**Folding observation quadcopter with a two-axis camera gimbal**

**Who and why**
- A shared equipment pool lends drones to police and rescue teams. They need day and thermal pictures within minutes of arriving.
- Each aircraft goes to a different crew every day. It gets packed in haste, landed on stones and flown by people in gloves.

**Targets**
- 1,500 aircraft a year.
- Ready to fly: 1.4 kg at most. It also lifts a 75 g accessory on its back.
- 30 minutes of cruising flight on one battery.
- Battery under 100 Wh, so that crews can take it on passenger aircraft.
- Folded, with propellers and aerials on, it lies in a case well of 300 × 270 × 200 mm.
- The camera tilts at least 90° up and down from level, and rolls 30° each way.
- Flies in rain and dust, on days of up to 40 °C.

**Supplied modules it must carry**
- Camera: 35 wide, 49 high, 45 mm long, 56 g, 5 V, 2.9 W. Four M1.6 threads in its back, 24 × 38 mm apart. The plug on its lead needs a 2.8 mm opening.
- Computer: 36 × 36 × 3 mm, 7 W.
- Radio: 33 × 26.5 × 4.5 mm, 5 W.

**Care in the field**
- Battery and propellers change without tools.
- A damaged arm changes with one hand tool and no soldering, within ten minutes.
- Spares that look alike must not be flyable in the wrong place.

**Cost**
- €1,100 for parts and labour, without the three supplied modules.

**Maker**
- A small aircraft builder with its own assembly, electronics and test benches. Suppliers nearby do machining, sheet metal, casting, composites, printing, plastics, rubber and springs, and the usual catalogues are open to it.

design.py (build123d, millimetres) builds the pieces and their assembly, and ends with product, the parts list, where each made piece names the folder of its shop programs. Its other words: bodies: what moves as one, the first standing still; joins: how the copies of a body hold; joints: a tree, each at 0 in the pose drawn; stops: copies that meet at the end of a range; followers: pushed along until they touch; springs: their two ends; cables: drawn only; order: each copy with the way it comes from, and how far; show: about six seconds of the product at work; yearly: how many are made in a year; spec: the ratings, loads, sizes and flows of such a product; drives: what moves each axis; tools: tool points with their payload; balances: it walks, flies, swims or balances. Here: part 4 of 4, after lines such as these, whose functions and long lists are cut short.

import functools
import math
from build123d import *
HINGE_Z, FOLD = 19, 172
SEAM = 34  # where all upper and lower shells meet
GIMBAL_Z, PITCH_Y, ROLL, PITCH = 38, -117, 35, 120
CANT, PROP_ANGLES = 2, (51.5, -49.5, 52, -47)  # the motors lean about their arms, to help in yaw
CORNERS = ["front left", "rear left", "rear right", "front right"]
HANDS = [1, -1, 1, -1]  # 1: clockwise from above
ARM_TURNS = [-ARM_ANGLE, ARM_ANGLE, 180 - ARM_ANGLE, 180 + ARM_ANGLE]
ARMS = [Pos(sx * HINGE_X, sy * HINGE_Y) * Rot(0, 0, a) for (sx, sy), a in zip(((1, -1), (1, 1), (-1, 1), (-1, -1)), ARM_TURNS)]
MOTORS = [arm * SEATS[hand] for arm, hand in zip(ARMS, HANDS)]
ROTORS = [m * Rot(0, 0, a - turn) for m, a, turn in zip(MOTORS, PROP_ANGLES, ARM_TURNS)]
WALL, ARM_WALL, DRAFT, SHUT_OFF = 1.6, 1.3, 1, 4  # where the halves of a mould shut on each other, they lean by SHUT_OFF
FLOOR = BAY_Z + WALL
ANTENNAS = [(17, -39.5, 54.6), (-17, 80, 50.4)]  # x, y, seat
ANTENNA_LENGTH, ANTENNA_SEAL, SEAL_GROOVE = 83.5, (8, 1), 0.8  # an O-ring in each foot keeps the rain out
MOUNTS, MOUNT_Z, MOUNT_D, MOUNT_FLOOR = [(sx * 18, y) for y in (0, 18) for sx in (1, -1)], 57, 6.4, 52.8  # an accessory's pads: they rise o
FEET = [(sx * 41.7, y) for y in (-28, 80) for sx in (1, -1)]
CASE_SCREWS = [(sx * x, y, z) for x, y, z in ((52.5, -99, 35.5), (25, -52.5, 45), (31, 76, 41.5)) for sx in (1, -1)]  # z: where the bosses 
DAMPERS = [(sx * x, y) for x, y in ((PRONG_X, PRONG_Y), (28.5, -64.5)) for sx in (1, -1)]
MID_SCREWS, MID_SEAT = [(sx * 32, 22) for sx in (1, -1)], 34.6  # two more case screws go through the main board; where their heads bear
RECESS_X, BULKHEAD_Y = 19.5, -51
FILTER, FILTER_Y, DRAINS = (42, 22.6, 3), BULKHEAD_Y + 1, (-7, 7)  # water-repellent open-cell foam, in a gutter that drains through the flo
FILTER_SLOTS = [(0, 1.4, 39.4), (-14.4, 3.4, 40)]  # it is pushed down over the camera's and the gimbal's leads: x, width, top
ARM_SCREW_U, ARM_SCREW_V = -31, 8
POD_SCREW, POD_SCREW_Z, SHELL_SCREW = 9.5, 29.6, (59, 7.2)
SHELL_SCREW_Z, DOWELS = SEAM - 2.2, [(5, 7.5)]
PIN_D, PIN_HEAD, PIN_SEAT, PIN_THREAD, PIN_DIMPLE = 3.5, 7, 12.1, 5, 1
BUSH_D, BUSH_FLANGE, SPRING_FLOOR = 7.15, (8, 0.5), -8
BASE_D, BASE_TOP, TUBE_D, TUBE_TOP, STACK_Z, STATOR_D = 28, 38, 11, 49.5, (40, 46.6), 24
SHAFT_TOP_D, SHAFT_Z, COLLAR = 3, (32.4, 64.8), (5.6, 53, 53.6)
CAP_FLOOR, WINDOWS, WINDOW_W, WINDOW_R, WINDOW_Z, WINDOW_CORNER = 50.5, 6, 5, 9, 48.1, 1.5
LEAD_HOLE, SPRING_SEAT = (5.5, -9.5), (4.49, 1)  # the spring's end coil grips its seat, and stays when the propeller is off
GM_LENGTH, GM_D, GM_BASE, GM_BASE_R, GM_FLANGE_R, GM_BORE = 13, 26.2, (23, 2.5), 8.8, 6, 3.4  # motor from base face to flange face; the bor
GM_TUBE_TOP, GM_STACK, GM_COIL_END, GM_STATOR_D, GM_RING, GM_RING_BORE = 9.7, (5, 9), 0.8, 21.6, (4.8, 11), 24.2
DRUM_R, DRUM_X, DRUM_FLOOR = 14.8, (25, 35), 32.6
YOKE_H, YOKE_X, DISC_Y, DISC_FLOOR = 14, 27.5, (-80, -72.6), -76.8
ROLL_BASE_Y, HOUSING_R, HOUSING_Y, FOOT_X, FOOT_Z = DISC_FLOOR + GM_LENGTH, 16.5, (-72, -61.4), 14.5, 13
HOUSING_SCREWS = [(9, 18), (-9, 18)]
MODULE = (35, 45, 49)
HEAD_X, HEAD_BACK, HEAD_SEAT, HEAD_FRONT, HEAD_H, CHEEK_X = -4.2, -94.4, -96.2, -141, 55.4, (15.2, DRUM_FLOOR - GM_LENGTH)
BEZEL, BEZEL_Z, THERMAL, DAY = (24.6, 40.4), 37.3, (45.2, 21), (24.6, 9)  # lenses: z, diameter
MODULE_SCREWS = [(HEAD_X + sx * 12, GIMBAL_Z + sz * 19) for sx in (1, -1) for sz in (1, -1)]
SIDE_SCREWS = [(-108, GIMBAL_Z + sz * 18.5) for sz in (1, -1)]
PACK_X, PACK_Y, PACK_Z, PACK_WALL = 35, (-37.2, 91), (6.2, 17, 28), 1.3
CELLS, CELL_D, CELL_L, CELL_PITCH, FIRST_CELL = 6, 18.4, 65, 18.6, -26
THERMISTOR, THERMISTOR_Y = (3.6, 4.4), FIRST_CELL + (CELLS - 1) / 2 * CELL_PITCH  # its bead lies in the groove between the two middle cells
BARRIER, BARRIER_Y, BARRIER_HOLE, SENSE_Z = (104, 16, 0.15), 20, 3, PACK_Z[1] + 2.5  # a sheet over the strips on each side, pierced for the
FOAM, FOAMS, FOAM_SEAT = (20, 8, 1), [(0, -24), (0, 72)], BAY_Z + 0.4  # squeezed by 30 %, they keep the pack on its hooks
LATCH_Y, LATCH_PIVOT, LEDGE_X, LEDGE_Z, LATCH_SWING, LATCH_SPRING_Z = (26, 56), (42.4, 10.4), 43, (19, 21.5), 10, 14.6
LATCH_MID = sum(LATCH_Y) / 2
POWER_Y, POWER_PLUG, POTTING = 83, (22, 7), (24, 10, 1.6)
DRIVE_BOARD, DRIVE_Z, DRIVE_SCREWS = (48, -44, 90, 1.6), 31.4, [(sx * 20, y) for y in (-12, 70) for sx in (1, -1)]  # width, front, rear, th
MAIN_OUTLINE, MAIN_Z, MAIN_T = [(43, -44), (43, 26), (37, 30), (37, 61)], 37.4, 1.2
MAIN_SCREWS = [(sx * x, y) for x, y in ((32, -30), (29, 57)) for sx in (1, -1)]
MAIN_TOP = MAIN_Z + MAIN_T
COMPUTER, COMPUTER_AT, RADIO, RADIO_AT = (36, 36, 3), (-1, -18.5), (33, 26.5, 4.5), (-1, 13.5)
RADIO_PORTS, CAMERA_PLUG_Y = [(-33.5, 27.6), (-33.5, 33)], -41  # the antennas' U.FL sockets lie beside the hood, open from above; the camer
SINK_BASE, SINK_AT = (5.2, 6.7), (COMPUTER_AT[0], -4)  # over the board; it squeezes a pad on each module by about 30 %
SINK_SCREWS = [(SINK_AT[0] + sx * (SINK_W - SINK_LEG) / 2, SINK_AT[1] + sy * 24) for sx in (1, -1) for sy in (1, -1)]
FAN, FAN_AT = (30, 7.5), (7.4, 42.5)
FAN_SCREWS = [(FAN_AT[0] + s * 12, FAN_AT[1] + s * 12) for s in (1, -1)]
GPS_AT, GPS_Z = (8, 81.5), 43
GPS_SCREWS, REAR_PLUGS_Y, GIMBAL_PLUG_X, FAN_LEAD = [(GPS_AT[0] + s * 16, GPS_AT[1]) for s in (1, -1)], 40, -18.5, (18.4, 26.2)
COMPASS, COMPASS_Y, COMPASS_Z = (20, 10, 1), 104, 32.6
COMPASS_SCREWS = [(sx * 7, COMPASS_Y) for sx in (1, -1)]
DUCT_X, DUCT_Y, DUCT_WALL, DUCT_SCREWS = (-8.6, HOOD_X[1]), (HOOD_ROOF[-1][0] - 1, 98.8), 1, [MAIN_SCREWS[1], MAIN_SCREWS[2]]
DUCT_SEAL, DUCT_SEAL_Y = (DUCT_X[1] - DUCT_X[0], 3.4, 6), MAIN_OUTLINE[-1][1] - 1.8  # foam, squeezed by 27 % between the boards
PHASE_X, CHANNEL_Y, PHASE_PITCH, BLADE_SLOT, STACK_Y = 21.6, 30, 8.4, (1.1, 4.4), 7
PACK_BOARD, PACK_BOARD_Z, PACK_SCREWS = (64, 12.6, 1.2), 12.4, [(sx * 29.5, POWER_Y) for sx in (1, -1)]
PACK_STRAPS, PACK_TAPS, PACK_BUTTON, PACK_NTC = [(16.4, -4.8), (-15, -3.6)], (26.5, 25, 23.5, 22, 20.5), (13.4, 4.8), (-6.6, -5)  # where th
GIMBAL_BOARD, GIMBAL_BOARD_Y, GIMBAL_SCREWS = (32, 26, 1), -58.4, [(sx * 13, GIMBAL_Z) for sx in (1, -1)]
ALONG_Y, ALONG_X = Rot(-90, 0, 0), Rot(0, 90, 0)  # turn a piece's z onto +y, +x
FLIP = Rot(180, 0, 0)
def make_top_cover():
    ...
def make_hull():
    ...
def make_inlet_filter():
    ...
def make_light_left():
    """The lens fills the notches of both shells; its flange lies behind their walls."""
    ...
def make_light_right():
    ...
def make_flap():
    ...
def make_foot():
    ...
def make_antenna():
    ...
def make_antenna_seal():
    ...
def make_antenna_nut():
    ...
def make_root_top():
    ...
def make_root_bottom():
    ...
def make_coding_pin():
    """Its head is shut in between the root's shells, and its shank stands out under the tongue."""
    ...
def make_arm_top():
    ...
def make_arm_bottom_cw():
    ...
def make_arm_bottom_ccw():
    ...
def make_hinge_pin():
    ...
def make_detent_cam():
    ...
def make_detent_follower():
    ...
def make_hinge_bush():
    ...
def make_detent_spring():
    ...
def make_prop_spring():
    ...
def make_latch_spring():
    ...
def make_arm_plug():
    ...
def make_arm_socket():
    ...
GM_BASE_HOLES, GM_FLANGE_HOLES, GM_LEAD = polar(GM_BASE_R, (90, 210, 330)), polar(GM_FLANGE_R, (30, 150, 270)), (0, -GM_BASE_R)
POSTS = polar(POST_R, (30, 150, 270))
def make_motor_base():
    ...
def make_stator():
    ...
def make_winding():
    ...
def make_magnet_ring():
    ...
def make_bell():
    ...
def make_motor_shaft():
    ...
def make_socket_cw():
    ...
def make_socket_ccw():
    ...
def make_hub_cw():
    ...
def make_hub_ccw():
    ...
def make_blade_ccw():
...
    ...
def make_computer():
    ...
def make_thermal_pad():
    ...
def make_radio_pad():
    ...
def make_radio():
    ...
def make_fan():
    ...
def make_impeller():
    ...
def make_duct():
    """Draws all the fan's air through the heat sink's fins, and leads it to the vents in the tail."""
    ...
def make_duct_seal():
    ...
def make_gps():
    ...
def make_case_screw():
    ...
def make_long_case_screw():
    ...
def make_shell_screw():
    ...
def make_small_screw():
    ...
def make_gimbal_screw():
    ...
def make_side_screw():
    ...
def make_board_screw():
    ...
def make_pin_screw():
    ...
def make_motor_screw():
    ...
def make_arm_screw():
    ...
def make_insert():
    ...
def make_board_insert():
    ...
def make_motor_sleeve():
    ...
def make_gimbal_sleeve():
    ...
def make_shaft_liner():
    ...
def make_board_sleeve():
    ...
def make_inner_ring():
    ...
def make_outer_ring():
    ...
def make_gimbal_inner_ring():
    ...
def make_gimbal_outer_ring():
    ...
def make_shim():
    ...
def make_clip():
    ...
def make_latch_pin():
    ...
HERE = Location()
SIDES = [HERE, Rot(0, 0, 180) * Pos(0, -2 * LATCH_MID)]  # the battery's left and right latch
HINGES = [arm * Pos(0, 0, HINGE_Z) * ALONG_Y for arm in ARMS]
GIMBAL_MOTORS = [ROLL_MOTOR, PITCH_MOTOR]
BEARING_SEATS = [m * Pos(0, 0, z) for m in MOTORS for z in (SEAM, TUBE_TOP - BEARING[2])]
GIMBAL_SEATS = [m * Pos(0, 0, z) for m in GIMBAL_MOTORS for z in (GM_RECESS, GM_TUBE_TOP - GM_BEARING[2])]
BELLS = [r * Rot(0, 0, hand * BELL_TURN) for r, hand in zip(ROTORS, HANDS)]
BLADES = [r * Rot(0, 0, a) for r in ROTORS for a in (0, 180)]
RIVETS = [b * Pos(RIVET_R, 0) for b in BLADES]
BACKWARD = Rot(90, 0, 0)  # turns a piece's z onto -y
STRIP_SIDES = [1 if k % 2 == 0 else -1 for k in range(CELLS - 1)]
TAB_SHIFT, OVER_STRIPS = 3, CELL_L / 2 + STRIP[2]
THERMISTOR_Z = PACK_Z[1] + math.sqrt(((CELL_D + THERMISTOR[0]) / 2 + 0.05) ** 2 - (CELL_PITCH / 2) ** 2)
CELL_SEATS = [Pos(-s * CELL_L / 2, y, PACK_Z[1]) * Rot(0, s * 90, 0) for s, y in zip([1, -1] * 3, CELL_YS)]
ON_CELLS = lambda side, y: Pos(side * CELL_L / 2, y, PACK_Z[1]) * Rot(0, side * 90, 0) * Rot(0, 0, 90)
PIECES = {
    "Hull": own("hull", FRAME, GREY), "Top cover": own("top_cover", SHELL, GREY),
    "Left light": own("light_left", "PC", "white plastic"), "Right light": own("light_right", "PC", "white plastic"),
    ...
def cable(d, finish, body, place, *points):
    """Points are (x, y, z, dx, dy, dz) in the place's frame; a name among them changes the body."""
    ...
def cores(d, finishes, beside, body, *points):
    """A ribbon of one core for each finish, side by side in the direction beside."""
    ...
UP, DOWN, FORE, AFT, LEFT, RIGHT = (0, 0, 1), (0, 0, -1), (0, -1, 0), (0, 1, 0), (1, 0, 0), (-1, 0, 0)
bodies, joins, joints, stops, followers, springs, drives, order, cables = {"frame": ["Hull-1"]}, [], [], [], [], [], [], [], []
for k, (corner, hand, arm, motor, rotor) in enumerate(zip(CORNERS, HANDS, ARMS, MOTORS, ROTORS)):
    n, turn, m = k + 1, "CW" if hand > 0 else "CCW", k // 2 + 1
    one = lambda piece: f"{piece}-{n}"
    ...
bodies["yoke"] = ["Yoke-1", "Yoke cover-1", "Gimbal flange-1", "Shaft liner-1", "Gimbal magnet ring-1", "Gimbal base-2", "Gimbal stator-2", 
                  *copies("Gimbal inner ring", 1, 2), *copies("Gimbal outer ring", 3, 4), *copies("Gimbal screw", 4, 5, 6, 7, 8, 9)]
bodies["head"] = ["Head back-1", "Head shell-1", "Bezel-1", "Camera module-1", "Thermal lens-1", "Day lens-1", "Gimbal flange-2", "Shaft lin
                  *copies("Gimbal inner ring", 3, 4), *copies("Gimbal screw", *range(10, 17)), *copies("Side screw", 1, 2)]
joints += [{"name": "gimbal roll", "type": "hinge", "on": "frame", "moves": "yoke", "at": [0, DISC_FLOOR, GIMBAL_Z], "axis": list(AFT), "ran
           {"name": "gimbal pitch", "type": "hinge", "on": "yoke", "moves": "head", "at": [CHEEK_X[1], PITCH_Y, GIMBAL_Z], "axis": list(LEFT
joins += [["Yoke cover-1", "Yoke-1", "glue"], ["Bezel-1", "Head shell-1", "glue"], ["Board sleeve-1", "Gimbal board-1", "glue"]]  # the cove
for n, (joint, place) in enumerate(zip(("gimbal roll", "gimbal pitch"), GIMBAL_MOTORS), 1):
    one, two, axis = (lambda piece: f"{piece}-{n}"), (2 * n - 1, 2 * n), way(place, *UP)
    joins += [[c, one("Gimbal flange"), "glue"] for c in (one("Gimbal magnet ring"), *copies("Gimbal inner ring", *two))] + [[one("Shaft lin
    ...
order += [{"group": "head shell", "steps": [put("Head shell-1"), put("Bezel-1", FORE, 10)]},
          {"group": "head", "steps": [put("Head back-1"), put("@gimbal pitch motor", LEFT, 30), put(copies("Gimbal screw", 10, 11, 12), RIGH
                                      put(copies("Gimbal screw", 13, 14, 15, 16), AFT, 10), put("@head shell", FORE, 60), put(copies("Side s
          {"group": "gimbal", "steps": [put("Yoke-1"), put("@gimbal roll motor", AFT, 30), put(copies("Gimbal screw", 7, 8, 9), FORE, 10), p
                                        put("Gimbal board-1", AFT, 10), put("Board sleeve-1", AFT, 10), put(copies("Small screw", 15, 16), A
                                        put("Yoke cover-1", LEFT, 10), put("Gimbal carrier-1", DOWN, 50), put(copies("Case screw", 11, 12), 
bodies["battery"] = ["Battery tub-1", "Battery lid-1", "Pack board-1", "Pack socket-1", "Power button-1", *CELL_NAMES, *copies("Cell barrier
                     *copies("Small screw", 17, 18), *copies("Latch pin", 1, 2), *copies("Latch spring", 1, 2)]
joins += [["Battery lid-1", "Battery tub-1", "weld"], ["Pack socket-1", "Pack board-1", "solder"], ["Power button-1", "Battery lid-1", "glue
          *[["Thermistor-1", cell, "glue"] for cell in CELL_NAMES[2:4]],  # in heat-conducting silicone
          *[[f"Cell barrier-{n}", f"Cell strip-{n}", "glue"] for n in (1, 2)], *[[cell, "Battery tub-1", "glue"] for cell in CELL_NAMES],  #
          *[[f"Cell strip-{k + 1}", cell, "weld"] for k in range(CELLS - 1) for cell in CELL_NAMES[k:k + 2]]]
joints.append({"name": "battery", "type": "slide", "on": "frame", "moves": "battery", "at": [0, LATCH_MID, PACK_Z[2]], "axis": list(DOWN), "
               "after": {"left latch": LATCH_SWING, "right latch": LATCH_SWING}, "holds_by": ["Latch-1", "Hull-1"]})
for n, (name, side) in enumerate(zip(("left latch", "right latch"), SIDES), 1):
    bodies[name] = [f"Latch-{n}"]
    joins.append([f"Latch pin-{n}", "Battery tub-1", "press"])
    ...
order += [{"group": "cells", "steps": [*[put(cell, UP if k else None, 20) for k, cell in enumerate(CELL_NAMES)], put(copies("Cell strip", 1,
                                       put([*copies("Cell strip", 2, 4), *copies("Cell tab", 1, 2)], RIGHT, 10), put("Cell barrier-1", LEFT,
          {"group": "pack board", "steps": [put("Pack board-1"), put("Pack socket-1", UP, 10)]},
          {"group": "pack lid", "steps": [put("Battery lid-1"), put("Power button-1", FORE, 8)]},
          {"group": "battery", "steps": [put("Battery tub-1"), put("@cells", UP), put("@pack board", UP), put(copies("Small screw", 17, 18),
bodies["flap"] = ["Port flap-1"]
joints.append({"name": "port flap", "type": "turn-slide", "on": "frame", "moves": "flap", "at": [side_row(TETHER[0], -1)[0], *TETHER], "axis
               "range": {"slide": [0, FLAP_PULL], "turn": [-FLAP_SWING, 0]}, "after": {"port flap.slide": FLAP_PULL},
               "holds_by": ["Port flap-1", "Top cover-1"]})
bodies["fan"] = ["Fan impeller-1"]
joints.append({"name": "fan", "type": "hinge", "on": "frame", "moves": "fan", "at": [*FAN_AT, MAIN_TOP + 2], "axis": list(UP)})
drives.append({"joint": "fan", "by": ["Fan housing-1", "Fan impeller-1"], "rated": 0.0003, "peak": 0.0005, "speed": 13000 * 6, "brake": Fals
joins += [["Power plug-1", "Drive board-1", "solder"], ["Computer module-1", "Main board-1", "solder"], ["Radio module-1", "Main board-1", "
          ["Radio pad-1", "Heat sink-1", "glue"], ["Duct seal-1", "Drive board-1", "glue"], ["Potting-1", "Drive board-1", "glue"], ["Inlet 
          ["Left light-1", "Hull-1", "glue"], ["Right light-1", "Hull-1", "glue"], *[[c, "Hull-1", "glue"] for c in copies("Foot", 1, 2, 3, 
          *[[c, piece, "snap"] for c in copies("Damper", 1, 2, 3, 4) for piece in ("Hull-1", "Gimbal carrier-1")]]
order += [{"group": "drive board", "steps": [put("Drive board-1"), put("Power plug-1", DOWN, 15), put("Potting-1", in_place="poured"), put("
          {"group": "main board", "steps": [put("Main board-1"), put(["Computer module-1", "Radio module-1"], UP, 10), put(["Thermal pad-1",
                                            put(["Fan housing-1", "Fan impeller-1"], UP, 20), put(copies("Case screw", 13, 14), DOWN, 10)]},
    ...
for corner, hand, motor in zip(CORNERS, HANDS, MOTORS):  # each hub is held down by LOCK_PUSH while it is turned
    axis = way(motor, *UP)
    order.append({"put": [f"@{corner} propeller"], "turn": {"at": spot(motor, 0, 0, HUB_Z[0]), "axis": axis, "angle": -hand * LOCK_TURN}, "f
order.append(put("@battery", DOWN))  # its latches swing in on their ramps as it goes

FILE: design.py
# Supply: six cells in series (21.6 V, 3.1 Ah; 7 A in hover, 22 A at rated torque) - two flat, insulated copper straps - pack board (50 A ceramic fuse, cell monitor, shunt, switch FETs) - blade connector, 60 A - drive board.
# The button boots the monitor from the first cell. The pack gives 30 A, and 50 A for 10 s (all four rotors at peak torque); the flight controller reads its shunt, keeps to that, and corrects the compass by it.
# The thermistor between the middle cells locks charging out below 0 and above 45 C; at 60 C the flight controller lands, and at 75 C the switch opens. Two small FETs part the data blades from the pack whenever its switch is open.
# Drive board: VBAT to four three-phase bridges, each limited to 15 A by its own shunt; three phases each through the MR30 pair to a rotor motor (sensorless, no brake). The emergency stop comes by radio and disables the bridges.
# Stack lead: VBAT 1.5 A with every load at its peak, by two contacts and behind a 2 A fuse, and the bridges' commands to the main board. There, from two converters of 3.5 A for 60 V:
# flight rail, 5 V 3 A: computer 1.4 A, radio 1 A, fan 0.2 A, lights, and 3.3 V 0.3 A for flight controller, inertial sensor, barometer, compass and satellite receiver;
# payload rail, 5 V 2.6 A: gimbal 2 A and camera 0.6 A, each behind its own resettable fuse (they hold 2 A and 1.1 A), so that a short in a moving lead leaves the aircraft flying and under control.
# Gimbal lead: 5 V 2 A, by a Pico-Lock plug of 3 A a contact, to the gimbal board, whose two drivers feed the roll and pitch motors; it reads their Hall sensors, and the inertial sensor in the camera.
# The camera's lead is a micro-coaxial bundle in PTFE tape (four video lanes by day, two thermal, six supply cores) with a Hirose DF36 plug. Folded along the lead, the plug passes both hollow shafts, the yoke
# and the gimbal board, each before it is screwed on, and comes out the same way.
# Air, 0.4 l/s: in through the nose grille and its filter, under the hood along the heat sink's fins, into the fan, through the duct and out of the vents behind the battery. Computer and radio stay 40 K over it.
BOARD_TOP, PACK_TOP, GB = DRIVE_Z + DRIVE_BOARD[3], PACK_BOARD_Z + PACK_BOARD[2], GIMBAL_BOARD_Y + GIMBAL_BOARD[2]
MAIN_EDGE, MAIN_FRONT, REAR_EDGE, MOUTH = *MAIN_OUTLINE[0], MAIN_OUTLINE[-1][0], MAIN_TOP + 1.4
BESIDE_CELLS = OVER_STRIPS + BARRIER[2] + 0.27
CAMERA_LEAD, UNDER_COVER, IN_ARM, BEHIND_ARM = 1.2, DRUM_X[1] - 1.6, YOKE_X + 2.9, DISC_Y[0] + 2
LEAD_R, LEAD_Z = 3 * CAMERA_LEAD, GIMBAL_Z + 0.7
THROUGH_ROLL = lambda z: [(0, GIMBAL_BOARD_Y, z, *FORE), "yoke", (0, BEHIND_ARM + LEAD_R, z, *FORE), (LEAD_R, BEHIND_ARM, z, *LEFT), (8, BEHIND_ARM, z, *LEFT),
                          (IN_ARM - LEAD_R, BEHIND_ARM, z, *LEFT), (IN_ARM, BEHIND_ARM - LEAD_R, z, *FORE), (IN_ARM, -88, z, *FORE), (UNDER_COVER, -101, z, *FORE)]
TO_PITCH = lambda x, z: [(x, GB, GIMBAL_Z - 10.4, *AFT), (5, GB + 3.4, z - 4.6, -0.6, 0, 1), *THROUGH_ROLL(z), (UNDER_COVER, PITCH_Y + GM_BASE_R + 2.5, z, *FORE), (30.8, PITCH_Y + GM_BASE_R, z, *RIGHT)]
TO_CAMERA = [*THROUGH_ROLL(LEAD_Z), (UNDER_COVER, PITCH_Y + LEAD_R, GIMBAL_Z + 0.3, *FORE), (UNDER_COVER - LEAD_R, PITCH_Y, GIMBAL_Z, *RIGHT), "head", (18, PITCH_Y, GIMBAL_Z, *RIGHT),
             (HEAD_X + 13, PITCH_Y, GIMBAL_Z, *RIGHT)]
COAX_Z, GIMBAL_LEAD_X, NTC_Z = MAIN_TOP + 1.6, FILTER_SLOTS[1][0] - 1.2, PACK_Z[2] - PACK_WALL - 0.25
FROM_PLUG = [(1 - REAR_EDGE, REAR_PLUGS_Y - 0.9, MOUTH, *RIGHT), (-REAR_EDGE - 3.5, REAR_PLUGS_Y, MOUTH + 2.6, 0, 0.5, 1), (1 - REAR_EDGE, REAR_PLUGS_Y + 7, MOUTH + 5, 1, 1, 0)]
(PLUS_X, PLUS_Y), (MINUS_X, MINUS_Y) = ((x, POWER_Y + y) for x, y in PACK_STRAPS)
PAIR, SENSOR, SENSE_YS = ["red rubber", "black rubber"], GM_BASE[1] + 0.3, [BARRIER_Y + y for y, _ in BARRIER_HOLES]
FOUR = [*PAIR, "white rubber", "yellow rubber"]
cables += [
    cable(CAMERA_LEAD, "black rubber", "frame", HERE, (COMPUTER_AT[0], CAMERA_PLUG_Y - 1.4, MAIN_TOP + 0.8, *FORE), (COMPUTER_AT[0] + 0.2, MAIN_FRONT, MAIN_TOP + 0.7, 0.2, -1, -0.1),
          (0, FILTER_Y + FILTER[2], LEAD_Z, *FORE), *TO_CAMERA),
    cable(0.4, "black rubber", "frame", HERE, (7, GB, GIMBAL_Z + 11.4, *AFT), (4, GB + 3.6, GIMBAL_Z + 5.5, -0.6, 0, -1), *TO_CAMERA),  # the inertial sensor's cores, in the same bundle
    # each gimbal motor has three phases and the lead of its Hall sensors
    *[cable(0.3, "copper", "frame", HERE, *TO_PITCH(3.6 + 1.7 * k, GIMBAL_Z - 0.1 - 0.3 * k), (DRUM_FLOOR - GM_STACK[0] + GM_COIL_END, PITCH_Y + GM_BASE_R, GIMBAL_Z - 0.1 - 0.3 * k, *RIGHT)) for k in range(3)],
    cable(0.3, "grey rubber", "frame", HERE, *TO_PITCH(10.4, GIMBAL_Z - 1), (DRUM_FLOOR - SENSOR, PITCH_Y + GM_BASE_R, GIMBAL_Z - 1.3, -1, 0, -1)),
    *[cable(0.3, "copper", "frame", HERE, (-3.6 - 1.7 * k, GIMBAL_BOARD_Y, GIMBAL_Z - 10.4, 1, -1, 0), (0.5 - 0.5 * k, ROLL_BASE_Y + 1.2, GIMBAL_Z - GM_BASE_R, *FORE),
            (0.5 - 0.5 * k, ROLL_BASE_Y - GM_STACK[0] + GM_COIL_END, GIMBAL_Z - GM_BASE_R, *FORE)) for k in range(3)],
    cable(0.3, "grey rubber", "frame", HERE, (-8.7, GIMBAL_BOARD_Y, GIMBAL_Z - 10.4, 1, -0.6, 0), (0, ROLL_BASE_Y + 1.2, GIMBAL_Z - GM_BASE_R - 0.7, *FORE), (0, ROLL_BASE_Y - 1.8, GIMBAL_Z - GM_BASE_R - 0.7, *FORE),
          (0, ROLL_BASE_Y - SENSOR, GIMBAL_Z - GM_BASE_R - 1.3, 0, -1, -1)),
    *cores(0.8, FOUR, LEFT, "frame", (GIMBAL_PLUG_X - 0.4, MAIN_FRONT + 1, MAIN_TOP + 1, *FORE), (GIMBAL_LEAD_X, FILTER_Y + FILTER[2], MAIN_TOP + 0.8, *FORE), (GIMBAL_LEAD_X, BULKHEAD_Y - 0.6, MAIN_TOP + 0.8, *FORE),
           (GIMBAL_LEAD_X, BULKHEAD_Y - 3, 42, *UP), (GIMBAL_LEAD_X + 1.6, BULKHEAD_Y - 3.4, 46.4, 0.3, 0, 1), (-13.4, GB, GIMBAL_Z + 11.4, *FORE)),
    *cores(0.8, [*PAIR, "white rubber"], AFT, "frame", (1 - DRIVE_BOARD[0] / 2, STACK_Y - 6, BOARD_TOP + 1.4, *RIGHT), (-MAIN_EDGE, STACK_Y - 1, BOARD_TOP + 1.4, *RIGHT),
           (-MAIN_EDGE - 2.8, STACK_Y - 1, MAIN_Z - 0.2, *UP), (-MAIN_EDGE, STACK_Y - 1, MOUTH, *LEFT), (1 - MAIN_EDGE, STACK_Y - 1, MOUTH, *LEFT)),
    # the leads to the cover have service loops
    cable(1.1, "grey rubber", "frame", HERE, (*RADIO_PORTS[1], COAX_Z, *LEFT), (-28.5, 38, 43, 0, 1, 0.4), (-27.5, 52, 45.4, *AFT), (-24.5, 66, 45, *AFT), (-26, 88, 43, *AFT), (-19.5, 95, 42, *LEFT),
          (-13.5, 89, 42.4, *FORE), (-14.6, 83, 41.8, -0.6, -1, 0), (*ANTENNAS[1][:2], ANTENNAS[1][2] - 6, *UP)),
    cable(1.1, "grey rubber", "frame", HERE, (*RADIO_PORTS[0], COAX_Z, *RIGHT), (-39.5, 22, 43, 0, -1, 0.3), (-41, -4, 45, *FORE), (-35.5, -10, 47, *LEFT), (-30, -4, 49, *AFT), (-30, 8, 49, *AFT), (-34.5, 12.5, 48, *RIGHT),
          (-39, 8, 47, *FORE), (-36, -30, 45.5, 0.3, -1, 0), (-22, -39, 45, *LEFT), (13, -39.5, 44.6, *LEFT), (*ANTENNAS[0][:2], ANTENNAS[0][2] - 6, *UP)),
    *cores(0.6, FOUR, UP, "frame", (REAR_EDGE - 1, REAR_PLUGS_Y, MOUTH - 0.9, *LEFT), (REAR_EDGE + 3.5, REAR_PLUGS_Y - 3.5, MOUTH + 1, 0, -1, 0.4), (REAR_EDGE + 2, 14, 44, *FORE), (34, 9, 45, *RIGHT), (28, 15, 46, *AFT),
           (27.5, 40, 46, *AFT), (27, 60, 44, 0, 1, -0.2), (25.6, 70, 40.2, *AFT), (21, 76, 39.9, *RIGHT), (GPS_AT[0] + 8, 76, 39.9, *RIGHT)),
    *cores(0.6, FOUR, AFT, "frame", *FROM_PLUG, (-27, 61, 42, 1, 0.7, -0.3), (-12, 71, 37, 0.2, 1, 0), (-11.5, 96, 36, *AFT), (-7, 99.8, 36, *LEFT), (-1, COMPASS_Y - 4, COMPASS_Z + COMPASS[2], 0.5, 0, -1)),
    *cores(0.6, PAIR, LEFT, "frame", (FAN_LEAD[0] + 0.6, FAN_AT[1] - FAN[0] / 2, MAIN_TOP + 2.5, *FORE), (FAN_LEAD[0] + 0.6, FAN_LEAD[1], MAIN_TOP, *DOWN)),
    cable(0.5, "red rubber", "battery", HERE, (-OVER_STRIPS - 0.25, CELL_YS[-1] + 7.5, PACK_Z[1] + 2, *AFT), (-BESIDE_CELLS, 77, PACK_Z[1] + 2, *AFT), (-31, 79, PACK_Z[1] + 2, *LEFT),
          (-14, 77, PACK_Z[1] + 1, *LEFT), (PLUS_X - 6, 77, PACK_Z[1] + 1, *LEFT), (PLUS_X, PLUS_Y, PACK_TOP, *DOWN)),
    cable(0.5, "black rubber", "battery", HERE, (-OVER_STRIPS - 0.25, SENSE_YS[0] - 1, SENSE_Z, *AFT), (-BESIDE_CELLS, SENSE_YS[0] + 1.2, SENSE_Z, *AFT), (-BESIDE_CELLS, -6, 11.3, *AFT), (-BESIDE_CELLS, 78, 11.3, *AFT),
          (-BESIDE_CELLS, 81, 14.5, *UP), (-31, 80.6, 16.8, *LEFT), (MINUS_X - 3, MINUS_Y, 16.6, *LEFT), (MINUS_X, MINUS_Y, PACK_TOP, *DOWN)),
    *cores(0.5, PAIR, LEFT, "battery", (BUTTON_AT[0], PACK_Y[1] - PACK_WALL - 3.65, BUTTON_AT[1], *FORE), (15.5, 83.5, 18.5, -0.5, 0, -1), (PACK_BUTTON[0], POWER_Y + PACK_BUTTON[1], PACK_TOP, *DOWN)),
    *cores(0.4, ["black rubber"] * 2, LEFT, "battery", (-THERMISTOR[1] / 2, THERMISTOR_Y, THERMISTOR_Z, *RIGHT), (-6, THERMISTOR_Y + 4, NTC_Z - 0.6, 0, 1, 0.4), (-6, CELL_YS[3], NTC_Z, *AFT), (-6, CELL_YS[-1], NTC_Z, *AFT),
           (PACK_NTC[0], 76, 21, 0, 0.4, -1), (PACK_NTC[0], POWER_Y + PACK_NTC[1], PACK_TOP, *DOWN)),
    # a sense wire from each strip, outside the barrier
    *[cable(0.5, "white rubber", "battery", HERE, (s * (OVER_STRIPS + 0.25), y - 1, SENSE_Z, *AFT), (s * BESIDE_CELLS, y + 1.2, SENSE_Z, *AFT), (s * BESIDE_CELLS, y + 12, 24.4 - 0.7 * k, *AFT),
            (s * BESIDE_CELLS, 74, 24.4 - 0.7 * k, *AFT), (s * 29, 78.4, 24.4 - 0.7 * k, -s, 0, 0), (x + s * 2, 78.4, 24.4 - 0.7 * k, -s, 0, 0), (x, POWER_Y - 5, PACK_TOP, *DOWN))
      for k, (s, y, x) in enumerate(zip(STRIP_SIDES, SENSE_YS, PACK_TAPS))]]

SPIN = lambda turns: {f"{corner} rotor": 360 * turns for corner in CORNERS}
BLADES_AT = lambda angle: {f"{corner} blade {j}": angle for corner in CORNERS for j in (1, 2)}
FOLDED = lambda angle: {f"{corner} fold": angle for corner in CORNERS}
STOWED = {f"{corner} rotor": 360 * 12 + hand * (a - turn - 90) % 360 for corner, hand, a, turn in zip(CORNERS, HANDS, PROP_ANGLES, ARM_TURNS)}  # the folded blades lie over their arms
product = {
    "name": "Folding quadcopter", "yearly": 1500, "pieces": PIECES, "bodies": bodies, "joins": joins, "joints": joints, "stops": stops, "followers": followers, "springs": springs,
    "drives": drives, "cables": cables, "order": order, "balances": True,
    "tools": [{"on": "Top cover-1", "at": [0, 0, 57], "payload_kg": 0.075}],
    "show": [{"move": {**SPIN(2), "fan": 720}, "seconds": 1}, {"move": {**SPIN(5), "gimbal pitch": 90}, "seconds": 1.2, "steady": True},
             {"move": {**SPIN(8), "gimbal pitch": -40, "gimbal roll": 30}, "seconds": 1.2, "steady": True}, {"move": {**SPIN(11), "gimbal pitch": 20, "gimbal roll": -30}, "seconds": 1.2, "steady": True},
             {"move": {**SPIN(12), "gimbal pitch": 0, "gimbal roll": 0}, "seconds": 0.8},
             {"move": STOWED, "seconds": 0.4}, {"move": BLADES_AT(90), "seconds": 0.5}, {"move": FOLDED(FOLD), "seconds": 1.2}, {"move": FOLDED(0), "seconds": 1},
             {"move": BLADES_AT(0), "seconds": 0.4}, {"move": SPIN(13), "seconds": 0.4}],
    "spec": {"grams": 1250, "volts": 21.6, "watts": 135, "run_hours": 0.5},  # in cruise, to empty; with a tenth kept for landing it is 27 minutes, and 23 in hover, which takes 155 W
}

if __name__ == "__main__":
    made = functools.cache(lambda make: make())
    at = lambda places, make: [place * made(make) for place in places]
    assembly = Compound(children=[
        HERE * make_hull(),  # Hull-1
        HERE * make_top_cover(),  # Top cover-1
        HERE * make_light_left(),  # Left light-1
        HERE * make_light_right(),  # Right light-1
        HERE * make_flap(),  # Port flap-1
        *at([Pos(*spot) for spot in FEET], make_foot),  # Foot
        *at([Pos(*spot) for spot in ANTENNAS], make_antenna),  # Antenna
        *at([Pos(x, y, z + SEAL_GROOVE / 2) for x, y, z in ANTENNAS], make_antenna_seal),  # Antenna seal
        *at([Pos(x, y, z - WALL) for x, y, z in ANTENNAS], make_antenna_nut),  # Antenna nut
        *at([Pos(x, y, z - 2.3) * FLIP for x, y, z in CASE_SCREWS], make_case_screw),  # Case screw
        *at([Pos(*spot, MAIN_TOP + DUCT_WALL * (spot in DUCT_SCREWS)) for spot in MAIN_SCREWS], make_case_screw),  # Case screw
        *at([Pos(x, CARRIER_BAR_Y + 1.8, z) * ALONG_Y for x, z in HOUSING_SCREWS], make_case_screw),  # Case screw
        *at([Pos(*spot, MAIN_Z) * FLIP for spot in FAN_SCREWS], make_case_screw),  # Case screw
        *at([Pos(*spot, MID_SEAT) * FLIP for spot in MID_SCREWS], make_long_case_screw),  # Long case screw
        Pos(0, FILTER_Y + FILTER[2], FLOOR + FILTER[1] / 2) * BACKWARD * make_inlet_filter(),  # Inlet filter-1
        *at([Pos(*spot, DRIVE_Z) for spot in DRIVE_SCREWS], make_board_insert),  # Board insert
        *at([Pos(*spot, MOUNT_Z) for spot in MOUNTS], make_board_insert),  # Board insert
        *at([Pos(*spot, DRIVE_Z + DRIVE_BOARD[3]) for spot in DRIVE_SCREWS], make_board_screw),  # Board screw
        Pos(0, 0, DRIVE_Z) * make_drive_board(),  # Drive board-1
        HERE * make_power_plug(),  # Power plug-1
        HERE * make_potting(),  # Potting-1
        Pos(0, 0, MAIN_Z) * make_main_board(),  # Main board-1
        Pos(*COMPUTER_AT, MAIN_TOP) * make_computer(),  # Computer module-1
        Pos(*COMPUTER_AT, MAIN_TOP) * make_thermal_pad(),  # Thermal pad-1
        Pos(*RADIO_AT, MAIN_TOP) * make_radio_pad(),  # Radio pad-1
        Pos(*SINK_AT, MAIN_TOP) * make_heat_sink(),  # Heat sink-1
        *at([Pos(*spot, MAIN_Z) * FLIP for spot in SINK_SCREWS], make_board_screw),  # Board screw
        Pos(*RADIO_AT, MAIN_TOP) * make_radio(),  # Radio module-1
        Pos(*FAN_AT, MAIN_TOP) * make_fan(),  # Fan housing-1
        Pos(*FAN_AT, MAIN_TOP) * make_impeller(),  # Fan impeller-1
        HERE * make_duct(),  # Air duct-1
        Pos(sum(DUCT_X) / 2, DUCT_SEAL_Y, (DRIVE_Z + DRIVE_BOARD[3] + MAIN_Z - DUCT_SEAL[2]) / 2) * make_duct_seal(),  # Duct seal-1
        *at([Pos(*spot, FOAM_SEAT - FOAM[2]) for spot in FOAMS], make_foam_pad),  # Foam pad
        Pos(*GPS_AT, GPS_Z) * make_gps(),  # Satellite receiver-1
        Pos(0, 0, COMPASS_Z) * make_compass_board(),  # Compass board-1
        *at(ARMS, make_root_top),  # Root top
        *at(ARMS, make_root_bottom),  # Root bottom
        *at([arm * Pos(ARM_SCREW_U, -hand * ARM_SCREW_V, SEAM) for arm, hand in zip(ARMS, HANDS)], make_coding_pin),  # Coding pin

        *at([arm * Pos(ARM_SCREW_U, hand * ARM_SCREW_V, SEAM) * FLIP for arm, hand in zip(ARMS, HANDS)], make_insert),  # Insert
        *at([arm * Pos(ARM_SCREW_U, hand * ARM_SCREW_V, FLOOR - 1.6) * FLIP for arm, hand in zip(ARMS, HANDS)], make_arm_screw),  # Arm screw
        *at(ARMS, make_arm_plug),  # Arm plug
        *at(ARMS, make_arm_socket),  # Arm socket
        *at(ARMS, make_arm_top),  # Arm top
        *at(ARMS[::2], make_arm_bottom_cw),  # Arm bottom CW
        *at(ARMS[1::2], make_arm_bottom_ccw),  # Arm bottom CCW
        *at(HINGES, make_hinge_pin),  # Hinge pin
        *at([h * Pos(0, 0, -PIN_SEAT) * FLIP for h in HINGES], make_pin_screw),  # Pin screw
        *at(HINGES, make_hinge_bush),  # Hinge bush
        *at(HINGES, make_detent_cam),  # Detent cam
        *at(HINGES, make_detent_follower),  # Detent follower
        *at([h * Pos(0, 0, SPRING_FLOOR) for h in HINGES], make_detent_spring),  # Detent spring
        *at(MOTORS, make_motor_base),  # Motor base
        *at([m * Pos(s * POD_SCREW, 0, POD_SCREW_Z) * FLIP for m in MOTORS for s in (1, -1)], make_motor_screw),  # Motor screw
        *at([m * Pos(0, LEAD_HOLE[1], SEAM) for m in MOTORS], make_motor_sleeve),  # Motor sleeve
        *at(MOTORS, make_stator),  # Stator
        *at(MOTORS, make_winding),  # Winding
        *at(BEARING_SEATS, make_outer_ring),  # Outer ring
        *at(BEARING_SEATS, make_inner_ring),  # Inner ring
        *at(ROTORS, make_magnet_ring),  # Magnet ring
        *at(BELLS, make_bell),  # Bell
        *at(ROTORS, make_motor_shaft),  # Motor shaft
        *at([r * Pos(0, 0, TUBE_TOP) for r in ROTORS], make_shim),  # Shim
        *at([r * Pos(0, 0, SEAM - 0.6) for r in ROTORS], make_clip),  # Circlip
        *at(ROTORS[::2], make_socket_cw),  # Socket CW
        *at(ROTORS[1::2], make_socket_ccw),  # Socket CCW
        *at([r * Pos(*spot, CAP_FLOOR) * FLIP for r in BELLS for spot in POSTS], make_small_screw),  # Small screw
        *at([arm * Pos(*SHELL_SCREW, SHELL_SCREW_Z) * FLIP for arm in ARMS], make_shell_screw),  # Shell screw
        *at([Pos(*spot, GPS_Z - 1) * FLIP for spot in GPS_SCREWS], make_small_screw),  # Small screw
        *at([Pos(*spot, COMPASS_Z + COMPASS[2]) for spot in COMPASS_SCREWS], make_small_screw),  # Compass screw
        *at([Pos(x, GIMBAL_BOARD_Y + GIMBAL_BOARD[2], z) * ALONG_Y for x, z in GIMBAL_SCREWS], make_small_screw),  # Small screw
        *at([Pos(*spot, PACK_BOARD_Z + PACK_BOARD[2]) for spot in PACK_SCREWS], make_small_screw),  # Small screw
        *at([r * Pos(0, 0, COLLAR[2]) for r in ROTORS], make_prop_spring),  # Propeller spring
        *at(ROTORS[::2], make_hub_cw),  # Hub CW
        *at(ROTORS[1::2], make_hub_ccw),  # Hub CCW
        *at(BLADES[0:2] + BLADES[4:6], make_blade_cw),  # Blade CW
        *at(BLADES[2:4] + BLADES[6:8], make_blade_ccw),  # Blade CCW
        *at(RIVETS[0:2] + RIVETS[4:6], make_rivet),  # Black rivet
        *at(RIVETS[2:4] + RIVETS[6:8], make_rivet),  # Bright rivet
        HERE * make_carrier(),  # Gimbal carrier-1
        *at([Pos(*spot) for spot in DAMPERS], make_damper),  # Damper
        HERE * make_roll_housing(),  # Roll housing-1
        Pos(0, GIMBAL_BOARD_Y, GIMBAL_Z) * ALONG_Y * make_gimbal_board(),  # Gimbal board-1
        HERE * make_yoke(),  # Yoke-1
        HERE * make_yoke_cover(),  # Yoke cover-1
        *at(GIMBAL_MOTORS, make_gimbal_base),  # Gimbal base
        *at([m * Pos(0, 0, GM_BASE[1]) for m in GIMBAL_MOTORS], make_angle_sensor),  # Angle sensor
        *at([m * Pos(*GM_LEAD) for m in GIMBAL_MOTORS], make_gimbal_sleeve),  # Gimbal sleeve
        Pos(0, GIMBAL_BOARD_Y + GIMBAL_BOARD[2], GIMBAL_Z) * BACKWARD * make_board_sleeve(),  # Board sleeve-1
        *at(GIMBAL_SEATS, make_gimbal_outer_ring),  # Gimbal outer ring
        *at(GIMBAL_SEATS, make_gimbal_inner_ring),  # Gimbal inner ring
        *at(GIMBAL_MOTORS, make_gimbal_stator),  # Gimbal stator
        *at(GIMBAL_MOTORS, make_gimbal_winding),  # Gimbal winding
        *at(GIMBAL_MOTORS, make_gimbal_magnet_ring),  # Gimbal magnet ring
        *at(GIMBAL_MOTORS, make_gimbal_flange),  # Gimbal flange
        *at(GIMBAL_MOTORS, make_shaft_liner),  # Shaft liner
        *at([m * Pos(*spot, z) * FLIP for m, z in zip(GIMBAL_MOTORS, (-1.2, -1)) for spot in GM_BASE_HOLES], make_gimbal_screw),  # Gimbal screw
        *at([m * Pos(*spot, GM_LENGTH + z) for m, z in zip(GIMBAL_MOTORS, (1.6, 1.8)) for spot in GM_FLANGE_HOLES], make_gimbal_screw),  # Gimbal screw
        *at([Pos(x, HEAD_BACK, z) * ALONG_Y for x, z in MODULE_SCREWS], make_gimbal_screw),  # Gimbal screw
        *at([Pos(CHEEK_X[1] - 1.8, y, z) * ALONG_X for y, z in SIDE_SCREWS], make_side_screw),  # Side screw
        HERE * make_head_back(),  # Head back-1
        HERE * make_head_shell(),  # Head shell-1
        HERE * make_bezel(),  # Bezel-1
        HERE * make_camera(),  # Camera module-1
        Pos(HEAD_X, HEAD_SEAT - MODULE[1] + 5, THERMAL[0]) * BACKWARD * make_thermal_lens(),  # Thermal lens-1
        Pos(HEAD_X, HEAD_SEAT - MODULE[1] + 2, DAY[0]) * BACKWARD * make_day_lens(),  # Day lens-1
        HERE * make_pack_tub(),  # Battery tub-1
        HERE * make_pack_lid(),  # Battery lid-1
        *at(CELL_SEATS, make_cell),  # Cell
        *at([Pos(x, BARRIER_Y, PACK_Z[1]) * Location(Plane.YZ) for x in (OVER_STRIPS, -OVER_STRIPS - BARRIER[2])], make_cell_barrier),  # Cell barrier
        *at([ON_CELLS(s, y + CELL_PITCH / 2) for s, y in zip(STRIP_SIDES, CELL_YS)], make_cell_strip),  # Cell strip
        *at([ON_CELLS(-1, y + TAB_SHIFT) for y in (CELL_YS[0], CELL_YS[-1])], make_cell_tab),  # Cell tab
        Pos(0, THERMISTOR_Y, THERMISTOR_Z) * ALONG_X * make_thermistor(),  # Thermistor-1
        Pos(0, 0, PACK_BOARD_Z) * make_pack_board(),  # Pack board-1
        HERE * make_pack_socket(),  # Pack socket-1
        Pos(BUTTON_AT[0], PACK_Y[1] - PACK_WALL - 0.15, BUTTON_AT[1]) * ALONG_Y * make_button(),  # Power button-1
        *at(SIDES, make_latch),  # Latch
        *at([s * Pos(LATCH_PIVOT[0], LATCH_Y[0], LATCH_PIVOT[1]) * ALONG_Y for s in SIDES], make_latch_pin),  # Latch pin
        *at([s * Pos(PACK_X + 0.2, LATCH_MID, LATCH_SPRING_Z) * ALONG_X for s in SIDES], make_latch_spring),  # Latch spring
    ])
